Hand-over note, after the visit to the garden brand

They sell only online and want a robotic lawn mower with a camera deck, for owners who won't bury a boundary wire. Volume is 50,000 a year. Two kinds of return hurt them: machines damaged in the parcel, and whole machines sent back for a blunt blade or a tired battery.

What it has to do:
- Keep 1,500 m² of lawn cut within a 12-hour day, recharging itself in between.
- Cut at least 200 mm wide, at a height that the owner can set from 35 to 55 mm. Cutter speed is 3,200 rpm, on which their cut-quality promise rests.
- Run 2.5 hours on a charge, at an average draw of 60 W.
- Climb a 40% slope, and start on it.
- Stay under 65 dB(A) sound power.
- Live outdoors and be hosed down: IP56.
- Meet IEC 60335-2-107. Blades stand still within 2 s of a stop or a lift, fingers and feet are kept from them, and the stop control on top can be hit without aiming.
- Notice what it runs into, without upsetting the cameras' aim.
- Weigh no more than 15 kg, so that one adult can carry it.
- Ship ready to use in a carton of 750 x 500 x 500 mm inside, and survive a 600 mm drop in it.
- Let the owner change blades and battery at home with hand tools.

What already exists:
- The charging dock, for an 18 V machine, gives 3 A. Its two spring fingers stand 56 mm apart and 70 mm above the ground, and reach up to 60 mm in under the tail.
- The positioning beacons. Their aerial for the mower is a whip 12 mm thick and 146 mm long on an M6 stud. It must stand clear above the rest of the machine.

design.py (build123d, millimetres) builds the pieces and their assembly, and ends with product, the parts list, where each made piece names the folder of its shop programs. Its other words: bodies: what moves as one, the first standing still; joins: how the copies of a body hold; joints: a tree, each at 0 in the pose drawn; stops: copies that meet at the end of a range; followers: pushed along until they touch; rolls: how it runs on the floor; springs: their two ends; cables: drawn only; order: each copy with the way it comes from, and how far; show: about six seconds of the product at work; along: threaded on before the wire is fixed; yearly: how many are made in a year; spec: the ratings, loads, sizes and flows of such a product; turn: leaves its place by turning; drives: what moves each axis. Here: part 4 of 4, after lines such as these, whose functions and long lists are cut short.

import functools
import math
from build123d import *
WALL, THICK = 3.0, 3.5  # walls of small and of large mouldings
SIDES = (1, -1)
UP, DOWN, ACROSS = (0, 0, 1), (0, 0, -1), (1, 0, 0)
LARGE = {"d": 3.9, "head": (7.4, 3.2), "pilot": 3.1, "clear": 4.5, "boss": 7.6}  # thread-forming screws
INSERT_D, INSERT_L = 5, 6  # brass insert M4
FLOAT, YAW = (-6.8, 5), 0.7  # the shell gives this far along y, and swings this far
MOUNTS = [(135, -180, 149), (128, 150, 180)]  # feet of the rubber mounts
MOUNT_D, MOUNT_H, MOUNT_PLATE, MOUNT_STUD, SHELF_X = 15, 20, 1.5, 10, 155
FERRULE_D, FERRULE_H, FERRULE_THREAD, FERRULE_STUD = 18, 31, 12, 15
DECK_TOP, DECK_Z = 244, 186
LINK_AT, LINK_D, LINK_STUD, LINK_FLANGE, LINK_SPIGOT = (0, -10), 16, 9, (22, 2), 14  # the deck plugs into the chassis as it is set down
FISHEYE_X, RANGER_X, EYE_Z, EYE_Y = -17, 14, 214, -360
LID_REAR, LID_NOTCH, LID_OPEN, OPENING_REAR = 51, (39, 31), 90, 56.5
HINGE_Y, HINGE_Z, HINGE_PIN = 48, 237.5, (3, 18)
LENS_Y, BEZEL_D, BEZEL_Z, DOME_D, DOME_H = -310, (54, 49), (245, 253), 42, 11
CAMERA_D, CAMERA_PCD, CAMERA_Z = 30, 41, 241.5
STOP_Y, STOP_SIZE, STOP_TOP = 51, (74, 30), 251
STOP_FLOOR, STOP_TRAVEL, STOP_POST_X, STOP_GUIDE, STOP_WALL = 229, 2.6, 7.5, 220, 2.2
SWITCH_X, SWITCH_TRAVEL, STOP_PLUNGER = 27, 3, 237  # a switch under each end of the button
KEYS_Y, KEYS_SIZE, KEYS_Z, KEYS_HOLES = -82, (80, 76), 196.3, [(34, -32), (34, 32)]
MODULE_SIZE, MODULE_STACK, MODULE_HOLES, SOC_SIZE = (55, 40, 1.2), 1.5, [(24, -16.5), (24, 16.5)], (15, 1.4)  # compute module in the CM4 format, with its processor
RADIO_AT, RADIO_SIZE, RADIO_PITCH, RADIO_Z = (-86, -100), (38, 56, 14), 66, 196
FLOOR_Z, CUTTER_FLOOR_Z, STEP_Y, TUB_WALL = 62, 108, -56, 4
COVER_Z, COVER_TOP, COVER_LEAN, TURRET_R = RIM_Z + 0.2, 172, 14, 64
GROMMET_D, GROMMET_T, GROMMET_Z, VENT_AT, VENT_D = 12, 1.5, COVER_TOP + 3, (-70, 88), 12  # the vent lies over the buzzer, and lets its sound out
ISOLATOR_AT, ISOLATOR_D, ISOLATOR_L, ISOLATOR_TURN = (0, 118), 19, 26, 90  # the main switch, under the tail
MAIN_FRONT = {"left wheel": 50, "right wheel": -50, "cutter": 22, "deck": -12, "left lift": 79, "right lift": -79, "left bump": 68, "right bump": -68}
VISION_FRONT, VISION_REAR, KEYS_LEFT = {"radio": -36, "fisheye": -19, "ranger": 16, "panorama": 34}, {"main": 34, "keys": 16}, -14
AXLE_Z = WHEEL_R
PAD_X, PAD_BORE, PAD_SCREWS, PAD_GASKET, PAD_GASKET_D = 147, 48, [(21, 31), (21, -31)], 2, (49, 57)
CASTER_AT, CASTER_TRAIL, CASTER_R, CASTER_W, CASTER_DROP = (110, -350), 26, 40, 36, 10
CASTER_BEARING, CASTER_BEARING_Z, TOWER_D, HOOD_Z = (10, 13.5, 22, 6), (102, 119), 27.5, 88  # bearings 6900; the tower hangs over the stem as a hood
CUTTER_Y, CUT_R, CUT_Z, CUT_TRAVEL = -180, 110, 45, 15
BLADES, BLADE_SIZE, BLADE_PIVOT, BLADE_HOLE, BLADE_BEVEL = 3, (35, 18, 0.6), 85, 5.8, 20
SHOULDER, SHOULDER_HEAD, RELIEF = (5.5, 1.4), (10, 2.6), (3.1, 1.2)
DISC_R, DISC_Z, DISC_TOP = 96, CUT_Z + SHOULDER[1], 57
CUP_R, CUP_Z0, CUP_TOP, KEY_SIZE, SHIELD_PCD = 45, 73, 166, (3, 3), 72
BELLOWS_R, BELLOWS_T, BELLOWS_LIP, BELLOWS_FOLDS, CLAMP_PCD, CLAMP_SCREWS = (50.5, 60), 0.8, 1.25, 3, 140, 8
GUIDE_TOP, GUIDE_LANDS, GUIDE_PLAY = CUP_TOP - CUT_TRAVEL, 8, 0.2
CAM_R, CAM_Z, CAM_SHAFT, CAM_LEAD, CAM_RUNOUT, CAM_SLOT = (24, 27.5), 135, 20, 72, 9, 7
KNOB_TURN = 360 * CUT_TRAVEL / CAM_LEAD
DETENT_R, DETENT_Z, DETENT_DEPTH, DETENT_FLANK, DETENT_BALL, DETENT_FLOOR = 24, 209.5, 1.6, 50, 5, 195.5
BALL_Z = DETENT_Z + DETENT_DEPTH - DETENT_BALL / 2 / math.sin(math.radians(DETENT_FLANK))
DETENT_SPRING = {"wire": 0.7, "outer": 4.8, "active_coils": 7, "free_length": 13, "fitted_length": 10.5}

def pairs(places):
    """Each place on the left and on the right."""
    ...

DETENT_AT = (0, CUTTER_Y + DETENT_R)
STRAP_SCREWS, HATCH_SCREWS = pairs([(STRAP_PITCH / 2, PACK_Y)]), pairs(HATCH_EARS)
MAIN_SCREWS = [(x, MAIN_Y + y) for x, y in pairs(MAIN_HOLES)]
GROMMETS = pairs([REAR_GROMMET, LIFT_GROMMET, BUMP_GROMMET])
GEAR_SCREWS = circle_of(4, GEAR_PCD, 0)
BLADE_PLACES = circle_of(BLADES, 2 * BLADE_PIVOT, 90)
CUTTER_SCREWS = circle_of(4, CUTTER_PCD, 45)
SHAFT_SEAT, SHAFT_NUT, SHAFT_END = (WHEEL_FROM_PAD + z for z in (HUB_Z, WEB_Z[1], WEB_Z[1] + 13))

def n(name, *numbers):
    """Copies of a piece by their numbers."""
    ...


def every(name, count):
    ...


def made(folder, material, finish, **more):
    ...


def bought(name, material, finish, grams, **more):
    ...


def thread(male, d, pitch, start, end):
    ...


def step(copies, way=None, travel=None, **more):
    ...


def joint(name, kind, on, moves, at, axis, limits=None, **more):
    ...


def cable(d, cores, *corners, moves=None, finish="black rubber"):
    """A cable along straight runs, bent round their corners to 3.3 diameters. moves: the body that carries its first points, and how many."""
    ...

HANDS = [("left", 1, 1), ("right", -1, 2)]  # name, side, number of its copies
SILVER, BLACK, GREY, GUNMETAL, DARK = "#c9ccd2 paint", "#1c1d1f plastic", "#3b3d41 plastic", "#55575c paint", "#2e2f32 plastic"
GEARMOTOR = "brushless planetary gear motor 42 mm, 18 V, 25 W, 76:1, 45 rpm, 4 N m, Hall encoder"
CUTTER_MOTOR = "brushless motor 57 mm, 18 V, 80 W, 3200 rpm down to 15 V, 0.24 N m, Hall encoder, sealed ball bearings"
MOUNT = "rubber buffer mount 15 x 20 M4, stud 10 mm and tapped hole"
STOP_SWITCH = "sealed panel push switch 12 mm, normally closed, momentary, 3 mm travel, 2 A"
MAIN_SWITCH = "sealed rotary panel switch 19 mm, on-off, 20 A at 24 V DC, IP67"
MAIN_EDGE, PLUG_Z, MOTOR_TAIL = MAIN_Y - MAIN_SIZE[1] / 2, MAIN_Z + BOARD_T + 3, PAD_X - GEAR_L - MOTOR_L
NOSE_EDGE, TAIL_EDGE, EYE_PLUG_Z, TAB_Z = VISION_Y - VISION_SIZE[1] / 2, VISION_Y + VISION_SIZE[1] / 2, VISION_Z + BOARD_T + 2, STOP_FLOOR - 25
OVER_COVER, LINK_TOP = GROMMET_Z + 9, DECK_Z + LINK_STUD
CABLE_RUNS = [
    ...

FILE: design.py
    cable(4.6, 8, (*LINK_AT, COVER_TOP - LINK_STUD), (*LINK_AT, 147), (0, -105, 150), (-36, -105, 150), (-36, -35, 145), (MAIN_FRONT["deck"], -5, PLUG_Z), (MAIN_FRONT["deck"], MAIN_EDGE, PLUG_Z)),

    cable(1.4, 1, *((side * (SWITCH_X - 2.5), y, z) for side, y, z in ((1, STOP_Y, TAB_Z), (1, STOP_Y, 197), (1, STOP_Y - 22, 197), (-1, STOP_Y - 22, 197), (-1, STOP_Y, 197), (-1, STOP_Y, TAB_Z))), finish="red rubber"),
    *(cable(1.4, 1, (side * (SWITCH_X + 2.5), STOP_Y, TAB_Z), (side * (SWITCH_X + 2.5), STOP_Y, 197), (side * 82, STOP_Y, 197), (side * 98, 18, 201), (side * 4, 18, 201), (side * 4, LINK_AT[1] + 3, 201), (side * 4, LINK_AT[1] + 3, LINK_TOP), finish="red rubber") for side in SIDES),
    cable(3.6, 6, (VISION_REAR["main"], TAIL_EDGE, 200), (VISION_REAR["main"], -230, 200), (66, -230, 200), (66, LINK_AT[1] - 2, 207), (0, LINK_AT[1] - 2, 207), (0, LINK_AT[1] - 2, LINK_TOP)),
    cable(2, 4, (KEYS_SIZE[0] / 2, KEYS_Y + KEYS_LEFT, KEYS_Z + 2), (102, KEYS_Y + KEYS_LEFT, KEYS_Z + 2), (102, -232, 205), (VISION_REAR["keys"], -232, 205), (VISION_REAR["keys"], TAIL_EDGE, EYE_PLUG_Z), finish="grey rubber"),
    cable(2.6, 4, (RADIO_AT[0] + 14, RADIO_AT[1] - RADIO_SIZE[1] / 2, 200), (RADIO_AT[0] + 14, -175, 200), (-68, -225, 200), (-68, NOSE_EDGE - 14, 200), (VISION_FRONT["radio"], NOSE_EDGE - 14, 200), (VISION_FRONT["radio"], NOSE_EDGE, 200)),
    *(cable(1.2, cores, (x, EYE_Y + 18, 209), (x, EYE_Y + 25, 209), (x, NOSE_EDGE - 5, EYE_PLUG_Z), (x, NOSE_EDGE, EYE_PLUG_Z)) for x, cores in ((VISION_FRONT["fisheye"], 4), (VISION_FRONT["ranger"], 5))),
    cable(1.6, 4, (CAMERA_D / 2 + 1, LENS_Y, CAMERA_Z - 14), (66, LENS_Y, CAMERA_Z - 14), (66, -250, 222), (98, -250, 212), (98, -305, 204), (68, -312, EYE_PLUG_Z), (68, NOSE_EDGE - 14, EYE_PLUG_Z), (VISION_FRONT["panorama"], NOSE_EDGE - 14, EYE_PLUG_Z), (VISION_FRONT["panorama"], NOSE_EDGE, EYE_PLUG_Z)),
]


def caster_steps(hand, side, k):
    near, far = 2 * k - 1, 2 * k
    return [
        step(n("Caster bearing outer ring", near) + n("Caster bearing inner ring", near), DOWN, 30),
        step(n("Caster bearing outer ring", far) + n("Caster bearing inner ring", far), UP, 30), step(n("Stem bush", k), DOWN, 45),
        {"group": f"{hand} caster", "steps": [
            step(n("Caster stem", k)), step(n("Axle pin", near), (0, 1, 0), 15), step(n("Axle shim", near), (-1, 0, 0), 50),
            {"group": f"{hand} roller", "steps": [
                step(n("Caster wheel", k)), step(n("Caster tyre", k), in_place="poured"),  # injected over the wheel in a second mould
                step(n("Roller bearing outer ring", near) + n("Roller bearing inner ring", near), ACROSS, 15), step(n("Bearing spacer", k), (-1, 0, 0), 35),
                step(n("Roller bearing outer ring", far) + n("Roller bearing inner ring", far), (-1, 0, 0), 15),
            ]},
            step(f"@{hand} roller", (-1, 0, 0), 50),
            step(n("Axle shim", far), (-1, 0, 0), 10), step(n("Axle pin", far), (0, 1, 0), 45), step(n("Stem pin", k), (-1, 0, 0), 15), step(n("Stem shim", k), UP, 40),
        ]},
        step(f"@{hand} caster", DOWN, 55), step(n("Stem washer", k), UP, 20), step(n("Lift magnet", k), UP, 20), step(n("Stem screw, thread lock", k), UP, 25),
        step(n("Hall board", k), UP, 20), step(n("Dust cap", k), UP, 20), step(n("Cap screw", near, far), UP, 25),
    ]


def motor_steps(hand, side, k):
    out, inside, near, far, four = (side, 0, 0), (-side, 0, 0), 2 * k - 1, 2 * k, range(4 * k - 3, 4 * k + 1)
    return [
        {"group": f"{hand} drive", "steps": [
            # a sleeve and a nut on the shaft's M8 end draw each bearing on, so that no force passes through balls or gears
            step(n("Wheel gearmotor shaft", k) + n("Wheel gearmotor", k)), step(n("Wheel bearing outer ring", near) + n("Wheel bearing inner ring", near), out, 65),
            step(n("Motor housing", k), out, 85), step(n("Gearmotor screw", *four), out, 40),
            step(n("Wheel bearing outer ring", far) + n("Wheel bearing inner ring", far), out, 50), step(n("Lip seal", k), out, 50), step(n("Motor gasket", k), inside, 110),
        ]},
        step(f"@{hand} drive", out, 115), step(n("Housing screw", *four), out, 30),
    ]


def wheel_steps(hand, side, k):
    out = (side, 0, 0)
    return [
        {"group": f"{hand} wheel", "steps": [step(n("Drive wheel", k)), step(n("Tread", k), in_place="poured")]},  # injected over the wheel in a second mould
        step(n("Wheel hub", k), out, 40), step(f"@{hand} wheel", out, 70), step(n("Wheel washer", k), out, 30), step(n("Wheel nut", k), out, 30), step(n("Wheel cover", k), out, 30),
    ]


SHELL_STEPS = [
    step("Shell-1"), step(every("Mount insert", 4), DOWN, 20), step(every("Bump magnet", 2), DOWN, 20), step(every("Rain electrode", 2), UP, 20),
    step("Collar-1", UP, 70), step(every("Collar screw", 10), DOWN, 25),
    step("Antenna collar-1", UP, 20), step("Antenna ferrule-1", UP, 50), step("Antenna washer-1", DOWN, 20), step("Antenna nut-1", DOWN, 20), step("Whip antenna-1", UP, 20),
    *(step(n("Mount upper plate", k) + n("Mount rubber", k) + n("Mount lower plate", k), DOWN, 20) for k in (1, 2, 3, 4)),
    step(["Front skirt-1", "Rear skirt-1"], DOWN, 110), step(every("Skirt screw", 14), DOWN, 25),
]
CONSOLE_STEPS = [
    step("Console-1"), step("Catch magnet-2", UP, 10), step("Key film-1", UP, 45),
    {"group": "keys", "steps": [step("Key board-1"), step("Display-1", UP, 10)]}, step("@keys", DOWN, 20), step(every("Key board screw", 4), DOWN, 20),
    step("Detent spring-1", UP, 50), step("Detent ball-1", UP, 40), step("Console gasket-1", UP, 10),
    *(step(n("Stop switch", k) + n("Stop switch plunger", k), UP, 45) for k in (1, 2)), step(every("Stop switch nut", 2), DOWN, 30),
    step(every("Stop spring", 2), UP, 20), step("Stop button-1", UP, 30), step(every("Stop washer", 2), DOWN, 10), step(every("Stop screw", 2), DOWN, 20),
    {"group": "lid", "steps": [step("Lid-1"), step("Catch magnet-1", DOWN, 10)]}, step("@lid", UP, 30), step("Hinge pin-1", ACROSS, 25), step("Hinge pin-2", (-1, 0, 0), 25),
    {"group": "panorama", "steps": [step("Top panel-1"), step("Lens bezel-1", UP, 15), step("Panoramic camera-1", DOWN, 30), step(every("Camera screw", 3), DOWN, 25), step("Lens dome-1", UP, 15)]},
    step("@panorama", UP, 30), step(every("Panel screw", 4), DOWN, 20),
    step("Deck frame-1", UP, 55), step(every("Console screw", 10), DOWN, 20),
]
DECK_STEPS = [
    step("Deck body-1"), step(["Rim bead-1", "Well bead-1", "Stop bead-1"], in_place="poured"), step(every("Tower O-ring", 2), UP, 10),
    step("Deck plug-1", DOWN, 15), step("Membrane vent-2", DOWN, 15), step(["Connector nut-2", "Vent nut-2"], UP, 55),
    step(["Fisheye camera-1", "Range sensor-1"], path=[[0, 7, 0], [0, 0, 60]]), step(every("Sensor screw", 4), UP, 50), step("Sensor window-1", (0, -1, 0), 20),
    {"group": "vision", "steps": [step("Vision board-1"), step(every("Module standoff", 4), UP, 10), step("Compute module-1", UP, 10), step(every("Module screw", 4), UP, 10), step("Thermal pad-1", UP, 10)]},
    step("@vision", UP, 55), step("Heat sink-1", UP, 55), step(every("Vision board screw", 4), UP, 55), step("Radio module-1", UP, 50), step(every("Radio screw", 2), UP, 55),
    step("Left cheek-1", ACROSS, 40), step("Right cheek-1", (-1, 0, 0), 40), step("Left bar-1", ACROSS, 30), step("Right bar-1", (-1, 0, 0), 30),
    {"group": "console", "steps": CONSOLE_STEPS}, step("@console", UP, 55), step(every("Frame screw", 8), DOWN, 45),
]
COVER_STEPS = [
    step("Inner cover-1"), step(every("Grommet", len(GROMMETS)), UP, 15), step("Membrane vent-1", UP, 15), step("Vent nut-1", DOWN, 30), step("Cam O-ring-1", DOWN, 45), step(n("Hall board", 3, 4), UP, 30), step(every("Bump board screw", 4), UP, 30),
    step("Deck socket-1", UP, 15), step("Connector nut-1", DOWN, 30),
]
CUP_STEPS = [  # the cam passes the pins at its slots, and is turned under them
    step("Motor cup-1"), step("Cutter O-ring-1", UP, 100), step(["Cutter motor-1", "Cutter motor shaft-1"], UP, 120), step(every("Cutter motor screw, thread lock", 4), DOWN, 20),
    step("Follower pin-1", ACROSS, 34), step("Follower pin-2", (-1, 0, 0), 34), step("Height cam-1", UP, 40, turn={"at": [0, CUTTER_Y, CAM_Z], "axis": list(UP), "angle": -90}),
]
LID_UP = {"aside": dict.fromkeys(("Lid-1", "Catch magnet-1"), [0, 0, 120])}  # the lid is swung open for these steps
DISC_STEPS = [step("Cutting disc-1"), step(every("Blade insert", BLADES), DOWN, 15), step(every("Blade", BLADES), DOWN, 10), step(every("Blade screw, thread lock", BLADES), DOWN, 15)]

product = {
    "name": "Robotic lawn mower",
    "yearly": 50000,
    "pieces": {
        "Shell": made("shell", "ASA", SILVER),
        "Front skirt": made("front_skirt", "ASA", GREY),
        "Rear skirt": made("rear_skirt", "ASA", GREY),
        "Collar": made("collar", "PC-ABS", GUNMETAL),
        "Antenna collar": made("antenna_collar", "ASA", BLACK),
        "Antenna ferrule": made("antenna_ferrule", "brass C360", "chrome", threads=[thread(True, FERRULE_THREAD, 1, (0, 0, -2), (0, 0, -FERRULE_STUD)), thread(False, 6, 1, (0, 0, FERRULE_H), (0, 0, FERRULE_H - 10))]),
        "Rain electrode": made("rain_electrode", "stainless steel 316", "stainless steel"),
        "Deck body": made("deck_body", "ASA", BLACK),
        "Sensor window": made("sensor_window", "PC", "clear"),
        "Left cheek": made("left_cheek", "ASA", GUNMETAL),
        "Right cheek": made("right_cheek", "ASA", GUNMETAL),
        "Left bar": made("left_bar", "ABS", "chrome"),
        "Right bar": made("right_bar", "ABS", "chrome"),
        "Deck frame": made("deck_frame", "ASA", SILVER),
        "Console": made("console", "ASA", BLACK),
        "Console gasket": made("console_gasket", "foam", "black foam"),  # closed-cell EPDM
        "Top panel": made("top_panel", "PC", "#3a3c40 plastic"),
        "Lid": made("lid", "PC", "#3a3c40 plastic"),
        "Lens bezel": made("lens_bezel", "ASA", BLACK),
        "Lens dome": made("lens_dome", "PC", "clear"),
        "Key film": made("key_film", "PC", "clear", flexible=True),
        "Stop button": made("stop_button", "ASA", "#e0353c plastic"),
        "Stop spring": made("stop_spring", "stainless steel 304", "stainless steel"),
        "Detent spring": made("detent_spring", "stainless steel 304", "stainless steel"),
        "Height knob": made("height_knob", "ASA", GREY),
        "Height cam": made("height_cam", "acetal (POM)", "white plastic"),
        "Tub": made("tub", "PP-GF30", DARK),
        "Rim seal": made("rim_seal", "silicone", "white rubber"),
        "Inner cover": made("inner_cover", "PC-ABS", DARK),
        "Battery hatch": made("battery_hatch", "PP-GF30", DARK),
        "Nose guard": made("nose_guard", "PP-GF30", DARK),
        "Hatch gasket": made("hatch_gasket", "foam", "black foam"),  # closed-cell EPDM
        "Pack pad": made("pack_pad", "foam", "black foam"),
        "Battery strap": made("battery_strap", "galvanised steel DX51D", "zinc steel"),
        "Charge contact": made("charge_contact", "brass C260", "nickel"),
        "Motor housing": made("motor_housing", "PA6-GF30", DARK),
        "Motor gasket": made("motor_gasket", "rubber EPDM", "black rubber"),
        "Wheel hub": made("wheel_hub", "aluminium A380", "aluminium"),
        "Drive wheel": made("drive_wheel", "PP-GF30", BLACK),
        "Tread": made("tread", "TPE", "black rubber"),
        "Wheel cover": made("wheel_cover", "ASA", DARK),
        "Caster stem": made("caster_stem", "stainless steel 304", "stainless steel"),
        "Caster wheel": made("caster_wheel", "PP", BLACK),
        "Caster tyre": made("caster_tyre", "TPE", "black rubber"),
        "Dust cap": made("dust_cap", "PP", BLACK),
        "Motor cup": made("motor_cup", "PBT-GF30", BLACK),
        "Bellows": made("bellows", "rubber EPDM", "black rubber"),
        "Bellows clamp": made("bellows_clamp", "PP-GF30", BLACK),
        "Blade shield": made("blade_shield", "PP-GF30", BLACK),
        "Disc hub": made("disc_hub", "aluminium 6061-T6", "aluminium"),
        "Cutting disc": made("cutting_disc", "PA6-GF30", DARK),
        "Blade": made("blade", "stainless steel 420", "stainless steel"),
        "Blade screw, thread lock": made("blade_screw", "stainless steel 304", "stainless steel", threads=[thread(True, 4, 0.7, (0, 0, -RELIEF[1]), (0, 0, -INSERT_L))]),  # locked by a nylon patch on its thread
        "Main board": made("main_board", "FR4", "green"),
        "Vision board": made("vision_board", "FR4", "green"),
        "Key board": made("key_board", "FR4", "green"),
        "Hall board": made("hall_board", "FR4", "green"),
        "Heat sink": made("heat_sink", "aluminium 6063-T6", "aluminium"),
        "Wheel gearmotor": bought(GEARMOTOR, "steel", "steel", 790, threads=[thread(False, 3, 0.5, (*at, 0), (*at, -8)) for at in GEAR_SCREWS]),
        "Wheel gearmotor shaft": bought(GEARMOTOR, "steel", "steel", 60, threads=[thread(True, 8, 1.25, (0, 0, SHAFT_NUT), (0, 0, SHAFT_END))]),
        "Cutter motor": bought(CUTTER_MOTOR, "steel", "steel", 520, threads=[thread(False, 4, 0.7, (*at, CUP_Z0 + WALL), (*at, CUP_Z0 + WALL + 7)) for at in CUTTER_SCREWS]),
        "Cutter motor shaft": bought(CUTTER_MOTOR, "steel", "steel", 27, threads=[thread(False, 4, 0.7, (0, 0, DISC_TOP - WALL + 0.4), (0, 0, DISC_TOP - WALL + 9.4))]),
        "Battery pack": bought("lithium-ion battery pack 5S3P 18 V 8.7 Ah with protection board and thermistor", "ABS", "blue plastic", 950),
        "Battery plug": bought("keyed 6-way crimp plug with latch, 4.2 mm pitch, 9 A a pin", "PA6", "white plastic", 3),
        "Whip antenna": bought("ultra-wideband whip antenna with ranging radio, 3.3 V, M6 stud, serial lead", "TPE", "black rubber", 30, threads=[thread(True, 6, 1, (0, 0, 0), (0, 0, -8))]),
        "Panoramic camera": bought("panoramic camera module 360 degrees, 5 V", "aluminium", "black plastic", 45),
        "Fisheye camera": bought("fisheye camera module 150 degrees, 5 V", "aluminium", "#8a8f99 plastic", 20),
        "Range sensor": bought("time-of-flight range sensor module, 5 V", "aluminium", "#55585e plastic", 18),
        "Radio module": bought("cellular, Wi-Fi, Bluetooth and satellite positioning module with antennas, 5 V, USB", "ABS", "black plastic", 48),
        "Display": bought("LCD module 44 x 24, I2C, 3.3 V", "glass", "black plastic", 8),
        "Compute module": bought("compute module RDK X3, CM4 format 55 x 40, 2 GB LPDDR4, 16 GB eMMC, 5 V, 3 W", "FR4", "green plastic", 12),
        "Module standoff": bought("solder-in standoff M2.5, 5.1 x 1.5, tinned steel", "steel", "tin", 0.2, threads=[thread(False, 2.5, 0.45, (0, 0, MODULE_STACK), (0, 0, -1.4))]),
        "Thermal pad": bought("self-adhesive acrylic thermal pad 15 x 15 x 2", "rubber", "grey rubber", 1.2),
        "Stop switch": bought(STOP_SWITCH, "stainless steel 304", "stainless steel", 7, threads=[thread(True, 12, 0.75, (0, 0, 0), (0, 0, -20))]),
        "Stop switch plunger": bought(STOP_SWITCH, "stainless steel 304", "stainless steel", 1),
        "Stop switch nut": bought("thin panel nut M12x0.75, hexagon 14, 3 thick, brass", "brass", "nickel", 1.1, threads=[thread(False, 12, 0.75, (0, 0, 0), (0, 0, 3))]),
        "Main switch": bought(MAIN_SWITCH, "stainless steel 304", "stainless steel", 26, threads=[thread(True, ISOLATOR_D, 1, (0, 0, 0), (0, 0, -ISOLATOR_L))]),
        "Main switch knob": bought(MAIN_SWITCH, "PA6", "red plastic", 3),
        "Main switch nut": bought("thin panel nut M19x1, hexagon 22, 3 thick, brass", "brass", "nickel", 3.4, threads=[thread(False, ISOLATOR_D, 1, (0, 0, 0), (0, 0, 3))]),
        **{f"Deck {half}": bought(f"sealed blind-mate panel {half} M16, 8-way, 3 A a pin, IP67", "PA6", "black plastic", 6, threads=[thread(True, LINK_D, 1, (0, 0, 0), (0, 0, -LINK_STUD))]) for half in ("socket", "plug")},
        "Connector nut": bought("thin panel nut M16x1, hexagon 19, 3 thick, brass", "brass", "nickel", 2.8, threads=[thread(False, LINK_D, 1, (0, 0, 0), (0, 0, 3))]),
        **{f"{name} bead": bought(f"foam-in-place gasket bead, closed-cell polyurethane, {metres} m", "foam", "black foam", 2.3 * metres) for name, metres in (("Rim", 1.3), ("Well", 0.4), ("Stop", 0.1))},
        "Nose buffer": bought("push-in rubber buffer 20 x 10, 60 shore a, for a 6 mm hole in a 3 mm panel", "rubber EPDM", "black rubber", 3.4, flexible=True),
        "Stem bush": bought("flanged plain bush 8 x 10 x 24, flange 15 x 1, self-lubricating plastic", "acetal (POM)", "grey plastic", 1.1),
        "Contact sleeve": bought("spacer sleeve 4.2 x 6 x 4, nickel-plated brass", "brass", "nickel", 0.5),
        "Wheel washer": bought("large washer ISO7093 M8, 24 x 2, stainless steel", "stainless steel", "stainless steel", 6.2),
        "Frame screw": bought("self-sealing thread-forming screw 3.9 x 13, O-ring under the head, stainless steel", "stainless steel", "stainless steel", 1.7, threads=[thread(True, LARGE["d"], -1.3, (0, 0, 0), (0, 0, -13))]),
        "Mount lower plate": bought(MOUNT, "zinc steel", "zinc steel", 3, threads=[thread(False, 4, 0.7, (0, 0, 0), (0, 0, 5))]),
        "Mount rubber": bought(MOUNT, "rubber CR, 45 shore a", "black rubber", 3, flexible=True),
        "Mount upper plate": bought(MOUNT, "zinc steel", "zinc steel", 3, threads=[thread(True, 4, 0.7, (0, 0, MOUNT_H), (0, 0, MOUNT_H + MOUNT_STUD))]),
        "Lip seal": bought("rotary shaft seal 12 x 22 x 7, type AS, nbr", "rubber", "black rubber", 4.1),
        "Grommet": bought("push-in membrane grommet IP67 for a 12 mm hole, 1.5 mm panel", "rubber EPDM", "black rubber", 0.7, flexible=True),
        "Membrane vent": bought("screw-in membrane vent M12x1, IP68", "PA6", "black plastic", 2.5, threads=[thread(True, VENT_D, 1, (0, 0, 0), (0, 0, -11))]),
        "Bearing spacer": bought("bearing spacer tube 8.3 x 11 x 22, steel", "steel", "zinc steel", 7),
        "Ring terminal": bought("bare crimp cable lug M4, 1.5 mm2, tinned", "copper", "tin", 0.8),
        "Lift magnet": bought("ring magnet 10 x 4 x 3, magnetised along, neodymium", "neodymium", "nickel", 1.5),
        **dict.fromkeys(("Axle shim", "Stem shim"), bought("shim ring 8 x 12 x 1, stainless steel", "stainless steel", "stainless steel", 0.5)),
        **dict.fromkeys(("Axle pin", "Stem pin"), bought("slotted spring pin ISO 8752 2.5 x 12, stainless steel", "stainless steel", "stainless steel", 0.3)),
        **dict.fromkeys(("Stem washer", "Hub washer", "Stop washer"), bought("large washer ISO7093 M4, 12 x 1, stainless steel", "stainless steel", "stainless steel", 0.8)),
        **dict.fromkeys(("Mount washer", "Contact washer"), bought("conical spring washer DIN 6796 M4, 9 x 1, stainless steel", "stainless steel", "stainless steel", 0.4)),
        "Antenna washer": bought("toothed lock washer DIN 6797 A 13 x 20.5 x 1, stainless steel", "stainless steel", "stainless steel", 1.2),
        "Cam clip": bought("push-on retaining clip for a 20 mm shaft, 36 x 0.5, stainless steel", "stainless steel", "stainless steel", 2.6, flexible=True),
        "Contact screw": bought("self-sealing button head screw M4 x 16, O-ring under the head, stainless steel", "stainless steel", "stainless steel", 1.8, threads=[thread(True, 4, 0.7, (0, 0, 0), (0, 0, -16))]),
        "Gearmotor screw": bought("self-sealing socket cap screw M3 x 10, O-ring under the head, locking patch, stainless steel", "stainless steel", "stainless steel", 0.9, threads=[thread(True, 3, 0.5, (0, 0, 0), (0, 0, -10))]),
        "Hinge pin": bought("knurled pin 3 x 18, stainless steel", "stainless steel", "stainless steel", 1),
        "Follower pin": bought("knurled pin 5 x 32, stainless steel", "stainless steel", "stainless steel", 4.9),
        **{f"Wheel bearing {ring} ring": bought("sealed ball bearing 6801-2RS, 12 x 21 x 5", "steel", "steel", grams) for ring, grams in (("outer", 4.5), ("inner", 1.8))},
        **{f"Caster bearing {ring} ring": bought("sealed stainless ball bearing 6900-2RS, 10 x 22 x 6", "stainless steel", "stainless steel", grams) for ring, grams in (("outer", 7), ("inner", 2.8))},
        **{f"Roller bearing {ring} ring": bought("sealed stainless ball bearing 608-2RS, 8 x 22 x 7", "stainless steel", "stainless steel", grams) for ring, grams in (("outer", 9), ("inner", 3.2))},
        **{name: {"bought": standard, "material": "stainless steel", "finish": "stainless steel"} for standard, names in {
            "TAPPING 3.9x13": ("Rim screw", "Strap screw", "Hatch screw", "Housing screw", "Shield screw", "Knob screw", "Stop screw"),
            "TAPPING 3.9x16": ("Skirt screw", "Deck screw", "Nose screw"),
            "TAPPING 2.9x9.5": ("Main board screw", "Bump board screw", "Clamp screw", "Sensor screw", "Radio screw", "Console screw", "Panel screw", "Camera screw", "Key board screw", "Collar screw"),
            "TAPPING 2.9x13": ("Vision board screw",),
            "TAPPING 2.9x16": ("Cap screw",),
            "ISO7380 M4x8": ("Mount screw", "Cutter motor screw, thread lock", "Hub screw, thread lock", "Disc screw, thread lock"),
            "ISO7380 M4x12": ("Stem screw, thread lock",),
            "ISO4026 M4x6": ("Hub set screw, thread lock",),
            "ISO4762 M2.5x4": ("Module screw",),
            "ISO10511 M4": ("Contact nut",),
            "ISO7040 M8": ("Wheel nut",),
            "ISO4035 M12x1": ("Antenna nut", "Vent nut"),
            "BALL 5": ("Detent ball",),
        }.items() for name in names},
        **{name: {"bought": standard} for standard, names in {
            "INSERT M4x6": ("Blade insert", "Mount insert"),
            "MAGNET 6x2": ("Bump magnet", "Catch magnet"),
            "ORING 9x1.2": ("Contact O-ring", "Tower O-ring"),
            "ORING 48x1.5": ("Cutter O-ring",),
            "ORING 20x2": ("Cam O-ring",),
        }.items() for name in names},
    },
    "bodies": {
        "chassis": ["Tub-1"],
        **{name: copies for hand, _, k in HANDS for name, copies in {
            f"{hand} wheel": [f"{piece}-{k}" for piece in ("Wheel gearmotor shaft", "Wheel hub", "Drive wheel", "Tread", "Wheel washer", "Wheel nut", "Wheel cover")] + n("Wheel bearing inner ring", 2 * k - 1, 2 * k),
            f"{hand} swivel": n("Caster bearing inner ring", 2 * k - 1, 2 * k) + n("Stem bush", k),
            f"{hand} caster": [f"{piece}-{k}" for piece in ("Caster stem", "Stem shim", "Stem pin", "Stem washer", "Lift magnet", "Stem screw, thread lock", "Bearing spacer")] + [copy for piece in ("Axle shim", "Axle pin", "Roller bearing inner ring") for copy in n(piece, 2 * k - 1, 2 * k)],
            f"{hand} caster wheel": n("Caster wheel", k) + n("Caster tyre", k) + n("Roller bearing outer ring", 2 * k - 1, 2 * k),
        }.items()},
        "cutter": ["Motor cup-1", "Cutter O-ring-1", "Cutter motor-1", *every("Follower pin", 2), "Blade shield-1", *every("Cutter motor screw, thread lock", 4), *every("Shield screw", 4)],
        "disc": ["Cutter motor shaft-1", "Disc hub-1", "Hub set screw, thread lock-1", "Hub washer-1", "Hub screw, thread lock-1", "Cutting disc-1", *every("Disc screw, thread lock", 3), *every("Blade insert", BLADES), *every("Blade screw, thread lock", BLADES)],
        **{f"blade {k}": n("Blade", k) for k in range(1, BLADES + 1)},
        "knob": ["Height knob-1", "Height cam-1", "Cam clip-1", "Knob screw-1"],
        "detent": ["Detent ball-1"],
        "main switch": ["Main switch knob-1"],
        "shell": ["Shell-1", "Front skirt-1", "Rear skirt-1", "Collar-1", "Antenna collar-1", "Antenna ferrule-1", "Antenna washer-1", "Antenna nut-1", "Whip antenna-1",
                  *every("Skirt screw", 14), *every("Collar screw", 10), *every("Bump magnet", 2), *every("Mount insert", 4), *every("Mount upper plate", 4), *every("Rain electrode", 2)],
        "lid": ["Lid-1", "Catch magnet-1"],
        "stop button": ["Stop button-1", *every("Stop washer", 2), *every("Stop screw", 2)],
        **{f"{hand} stop plunger": n("Stop switch plunger", k) for hand, _, k in HANDS},
    },
    "joins": [
        *([f"Wheel bearing outer ring-{k}", f"Motor housing-{(k + 1) // 2}", "press"] for k in (1, 2, 3, 4)),
        *([f"Wheel bearing inner ring-{k}", f"Wheel gearmotor shaft-{(k + 1) // 2}", "press"] for k in (1, 2, 3, 4)),  # a light push fit
        *([f"Caster bearing outer ring-{k}", "Tub-1", "press"] for k in (1, 2, 3, 4)),
        *([f"Caster bearing inner ring-{k}", f"Stem bush-{(k + 1) // 2}", "press"] for k in (1, 2, 3, 4)),
        *([f"Roller bearing outer ring-{k}", f"Caster wheel-{(k + 1) // 2}", "press"] for k in (1, 2, 3, 4)),
        *([f"Module standoff-{k}", "Vision board-1", "solder"] for k in (1, 2, 3, 4)),
        *([f"{name} bead-1", "Deck body-1", "glue"] for name in ("Rim", "Well", "Stop")),  # they cure onto it
        *([f"Axle pin-{k}", f"Caster stem-{(k + 1) // 2}", "press"] for k in (1, 2, 3, 4)),
        *([f"Mount insert-{k}", "Shell-1", "press"] for k in (1, 2, 3, 4)),  # knurled, and set with heat
        *([f"Blade insert-{k}", "Cutting disc-1", "press"] for k in (1, 2, 3)),  # knurled, and set with heat
        *([f"{a}-{k}", f"{b}-{k}", how] for k in (1, 2) for a, b, how in (("Lip seal", "Motor housing", "press"), ("Stem pin", "Caster stem", "press"), ("Tread", "Drive wheel", "overmould"), ("Caster tyre", "Caster wheel", "overmould"), ("Wheel cover", "Drive wheel", "snap"))),
        *([f"{a}-{k}", b, how] for k in (1, 2) for a, b, how in (("Bump magnet", "Shell-1", "glue"), ("Rain electrode", "Shell-1", "press"), ("Hinge pin", "Console-1", "press"), ("Follower pin", "Motor cup-1", "press"))),
        ["Catch magnet-1", "Lid-1", "glue"], ["Catch magnet-2", "Console-1", "glue"],
        ["Left bar-1", "Deck body-1", "glue"], ["Right bar-1", "Deck body-1", "glue"], ["Left cheek-1", "Deck body-1", "glue"], ["Right cheek-1", "Deck body-1", "glue"],
        ["Sensor window-1", "Deck body-1", "glue"], ["Lens dome-1", "Lens bezel-1", "glue"], ["Key film-1", "Console-1", "glue"], ["Pack pad-1", "Battery pack-1", "glue"],
        ["Lens bezel-1", "Top panel-1", "glue"], ["Console gasket-1", "Console-1", "glue"], ["Cam clip-1", "Height cam-1", "clamp"],
        ["Battery plug-1", "Battery pack-1", "press"],  # it latches in its socket, and is pulled by hand
        ["Display-1", "Key board-1", "solder"], ["Thermal pad-1", "Compute module-1", "glue"],
    ],
    "joints": [
        *(entry for hand, side, _ in HANDS for entry in (
            joint(f"{hand} wheel", "hinge", "chassis", f"{hand} wheel", (side * (PAD_X + 9), 0, AXLE_Z), ACROSS),
            joint(f"{hand} swivel", "hinge", "chassis", f"{hand} swivel", (side * CASTER_AT[0], CASTER_AT[1], CASTER_BEARING_Z[1]), UP),
            joint(f"{hand} caster drop", "slide", f"{hand} swivel", f"{hand} caster", (side * CASTER_AT[0], CASTER_AT[1], CASTER_BEARING_Z[1]), DOWN, (0, CASTER_DROP), lifted=True, holds_by="load"),  # a hollow drops one caster; a lift drops both
            joint(f"{hand} caster wheel", "hinge", f"{hand} caster", f"{hand} caster wheel", (side * CASTER_AT[0], CASTER_AT[1] + CASTER_TRAIL, CASTER_R), ACROSS),
        )),
        joint("height knob", "hinge", "chassis", "knob", (0, CUTTER_Y, DECK_Z), UP, (-KNOB_TURN, KNOB_TURN), holds_by=["Detent ball-1", "Height knob-1"]),
        joint("detent", "slide", "chassis", "detent", (*DETENT_AT, BALL_Z), UP, (-1, 0)),
        joint("cutting height", "slide", "chassis", "cutter", (0, CUTTER_Y, (CUTTER_FLOOR_Z + GUIDE_TOP) / 2), UP, (-CUT_TRAVEL, CUT_TRAVEL)),
        joint("cutting disc", "hinge", "cutter", "disc", (0, CUTTER_Y, CUP_Z0 + 15), UP),
        *(joint(f"blade {k}", "hinge", "disc", f"blade {k}", (x, CUTTER_Y + y, CUT_Z), UP) for k, (x, y) in enumerate(BLADE_PLACES, 1)),
        joint("shell float", "turn-slide", "chassis", "shell", (0, 0, DECK_Z), (0, 1, 0), about=list(UP), range={"slide": list(FLOAT), "turn": [-YAW, YAW]}),  # on its rubber mounts it also gives sideways and up, and nothing guides it
        joint("lid", "hinge", "chassis", "lid", (0, HINGE_Y, HINGE_Z), (-1, 0, 0), (0, LID_OPEN), holds_by="hand"),  # two magnets hold it shut
        joint("stop button", "slide", "chassis", "stop button", (0, STOP_Y, STOP_FLOOR), DOWN, (0, STOP_TRAVEL)),
        joint("main switch", "hinge", "chassis", "main switch", (*ISOLATOR_AT, FLOOR_Z), UP, (0, ISOLATOR_TURN), holds_by=["Main switch knob-1", "Main switch-1"]),
        *(joint(f"{hand} stop plunger", "slide", "chassis", f"{hand} stop plunger", (side * SWITCH_X, STOP_Y, STOP_FLOOR), UP, (-SWITCH_TRAVEL, 0)) for hand, side, _ in HANDS),
    ],
    "stops": [
        *({"joint": "height knob", "at": side * KNOB_TURN, "between": ["Height knob-1", "Console-1"]} for side in SIDES),
        {"joint": "shell float.slide", "at": FLOAT[0], "between": ["Collar-1", "Deck body-1"]},
        {"joint": "shell float.slide", "at": FLOAT[1], "between": ["Front skirt-1", "Nose buffer-1"]},
        {"joint": "lid", "at": 0, "between": ["Lid-1", "Console-1"]},
        {"joint": "lid", "at": LID_OPEN, "between": ["Lid-1", "Console-1"]},
        {"joint": "stop button", "at": 0, "between": ["Stop washer-1", "Console-1"]},
        {"joint": "stop button", "at": STOP_TRAVEL, "between": ["Stop button-1", "Console-1"]},
        *(stop for hand, _, k in HANDS for stop in (
            {"joint": f"{hand} caster drop", "at": 0, "between": [f"Stem shim-{k}", f"Stem bush-{k}"]},
            {"joint": f"{hand} caster drop", "at": CASTER_DROP, "between": [f"Stem washer-{k}", f"Caster bearing inner ring-{2 * k}"]},
        )),
    ],
    "followers": [
        {"joint": "cutting height", "between": ["Follower pin-1", "Height cam-1"], "toward": -1},
        {"joint": "detent", "between": ["Detent ball-1", "Height knob-1"], "toward": 1},
        *({"joint": f"{hand} stop plunger", "between": [f"Stop switch plunger-{k}", "Stop button-1"], "toward": 1} for hand, _, k in HANDS),
    ],
    "springs": [
        *({"copy": f"Stop spring-{k}", "from": ["chassis", [side * STOP_POST_X, STOP_Y, STOP_FLOOR]], "to": ["stop button", [side * STOP_POST_X, STOP_Y, STOP_TOP - STOP_WALL]]} for _, side, k in HANDS),
        {"copy": "Detent spring-1", "from": ["chassis", [*DETENT_AT, DETENT_FLOOR]], "to": ["detent", [*DETENT_AT, DETENT_FLOOR + DETENT_SPRING["fitted_length"]]]},
        *({"copy": f"Mount rubber-{k}", "from": ["chassis", [x, y, z + MOUNT_PLATE]], "to": ["shell", [x, y, z + MOUNT_H - MOUNT_PLATE]]} for k, (x, y, z) in enumerate(pairs(MOUNTS), 1)),  # bonded rubber, which works in shear
        {"copy": "Bellows-1", "from": ["chassis", [0, CUTTER_Y, CUTTER_FLOOR_Z]], "to": ["cutter", [0, CUTTER_Y, CUP_Z0 - 1]]},  # a seal that stretches with the cutter, not a spring
    ],
    "rolls": {"along": [0, -1, 0], "wheels": [wheel for hand, _, k in HANDS for wheel in ([f"{hand} wheel", f"Tread-{k}"], [f"{hand} caster wheel", f"Caster tyre-{k}"])]},
    "drives": [
        *({"joint": f"{hand} wheel", "by": [f"Wheel gearmotor-{k}", f"Wheel gearmotor shaft-{k}"], "rated": 4, "peak": 6, "speed": 260} for hand, _, k in HANDS),
        {"joint": "cutting disc", "by": ["Cutter motor-1", "Cutter motor shaft-1"], "rated": 0.24, "peak": 0.45, "speed": 19200},
    ],
    # Rails: 18 V (15 to 21) from the pack (J1, two wires of 1 mm2 a pole), through a 15 A fuse and the main switch (J6, 2.5 mm2); 3.5 A when mowing and 14 A at the peak, or for moments 16 A at 15 V.
    # The station charges the pack with 3 A through a 5 A fuse, Q9 and a diode; the controller turns Q9 on only while the pack's thermistor reads 0 to 45 C.
    # 12 V, 0.1 A for the gate drivers; 5 V, 3 A for sensors and, through Q11, the deck; 3.3 V, 0.3 A for the controller: all made on the main board.
    # Stop switches, in series, on J7: opening them clears the latch U12, which the controller reads and sets again only after the start key. So do power-up and a reset.
    # RUN is the latch and the controller's ALLOW. The motor rail is the 18 V behind Q1, which conducts only with RUN.
    # Wheel motors (2.5 A peak, 0.25 mm2) and their Hall encoders: bridges U4 and U5, plugs J3 and J4. Without RUN, Q14 to Q19 short their windings from the pack's rail.
    # Cutter (10 A peak, 1 mm2) and its encoder (a lead of its own): Q3 to Q8, plug J5. The controller holds it at 3200 rpm. Without RUN, U13 and U14 turn its low sides on, and it brakes.
    # Lift sensors: J8, J9; bump sensors: J10, J11; antenna: J12; rain: J13, all on inputs of the controller. The tilt sensor is on the main board.
    # Deck: 5 V, a serial line and the stop loop from J7 through the deck's socket and plug. The vision board feeds and reads cameras, range sensor, radio module and key board. There is no fan.
    # The leads to cover and console have service loops. Those of antenna and rain sensor end in push-on plugs under the shell; these, the plugs in the boards' sockets and the holes pierced in the grommets' skins are left out
    "cables": CABLE_RUNS,
    "order": [
        step("Tub-1"),
        *(entry for hand in HANDS for entry in caster_steps(*hand) + motor_steps(*hand)),
        step(every("Contact O-ring", 2), DOWN, 10), step(every("Charge contact", 2), DOWN, 30), step(every("Contact screw", 2), DOWN, 25),
        step(every("Contact sleeve", 2), UP, 90), step(every("Ring terminal", 2), UP, 90), step(every("Contact washer", 2), UP, 90), step(every("Contact nut", 2), UP, 90),
        step(["Main switch-1", "Main switch knob-1"], DOWN, 55), step("Main switch nut-1", UP, 90),
        step("Main board-1", UP, 30), step(every("Main board screw", len(MAIN_SCREWS)), UP, 25),
        {"group": "battery", "steps": [step("Battery pack-1"), step("Pack pad-1", UP, 10), step("Battery plug-1", UP, 60)]},  # the plug hangs out of the bay on its lead
        step("@battery", DOWN, 80), step("Battery strap-1", DOWN, 20), step(every("Strap screw", 2), DOWN, 25),
        step("Hatch gasket-1", DOWN, 25), step("Battery hatch-1", DOWN, 25), step(every("Hatch screw", len(HATCH_SCREWS)), DOWN, 25), step("Rim seal-1", UP, 20),
        {"group": "cup", "steps": CUP_STEPS}, step("@cup", UP, 100),  # the nest holds the cup up through the well until the cam has its clip
        {"group": "cover", "steps": COVER_STEPS}, step("@cover", UP, 70), step(every("Rim screw", 14), DOWN, 30), step("Cam clip-1", UP, 15),
        {"group": "nose", "steps": [step("Nose guard-1"), step(every("Nose buffer", 2), (0, -1, 0), 15)]}, step("@nose", DOWN, 30), step(every("Nose screw", 4), DOWN, 70),
        {"group": "shell", "steps": SHELL_STEPS}, step("@shell", UP, 170), step(every("Mount washer", 4), DOWN, 45), step(every("Mount screw", 4), DOWN, 45),
        {"group": "deck", "steps": DECK_STEPS}, step("@deck", UP, 70), step(every("Deck screw", 4), UP, 75, **LID_UP), step("Height knob-1", UP, 55, **LID_UP), step("Knob screw-1", UP, 60, **LID_UP),
        step("Disc hub-1", DOWN, 25), step("Hub washer-1", DOWN, 15), step("Hub screw, thread lock-1", DOWN, 15), step("Hub set screw, thread lock-1", ACROSS, 25),
        step("Bellows-1", DOWN, 70), step("Bellows clamp-1", DOWN, 70), step(every("Clamp screw", CLAMP_SCREWS), DOWN, 25), step("Blade shield-1", DOWN, 35), step(every("Shield screw", 4), DOWN, 35),
        {"group": "disc", "steps": DISC_STEPS}, step("@disc", DOWN, 25), step(every("Disc screw, thread lock", 3), DOWN, 20),
        *(entry for hand in HANDS for entry in wheel_steps(*hand)),
    ],
    "show": [
        {"move": {"lid": LID_OPEN}, "seconds": 0.8},
        {"move": {"height knob": -KNOB_TURN}, "seconds": 0.8},
        {"move": {"lid": 0}, "seconds": 0.6},
        {"move": {"roll": 700, "cutting disc": 2880}, "seconds": 2.4, "steady": True},
        {"move": {"shell float.slide": FLOAT[1]}, "seconds": 0.3},
        {"move": {"roll": 450, "shell float.slide": 0, "left swivel": 180, "right swivel": 180, "cutting disc": 3960}, "seconds": 1.1},
        {"move": {"stop button": STOP_TRAVEL}, "seconds": 0.3},
        {"move": {"stop button": 0}, "seconds": 0.2},
    ],
    "spec": {"size": [432, 650, 420], "grams": 13400, "volts": 18, "watts": 60, "ip": 56, "run_hours": 2.5, "use": "garden, outdoor", "rpm": 3200},  # IP56, of chassis and deck: to be tested
}
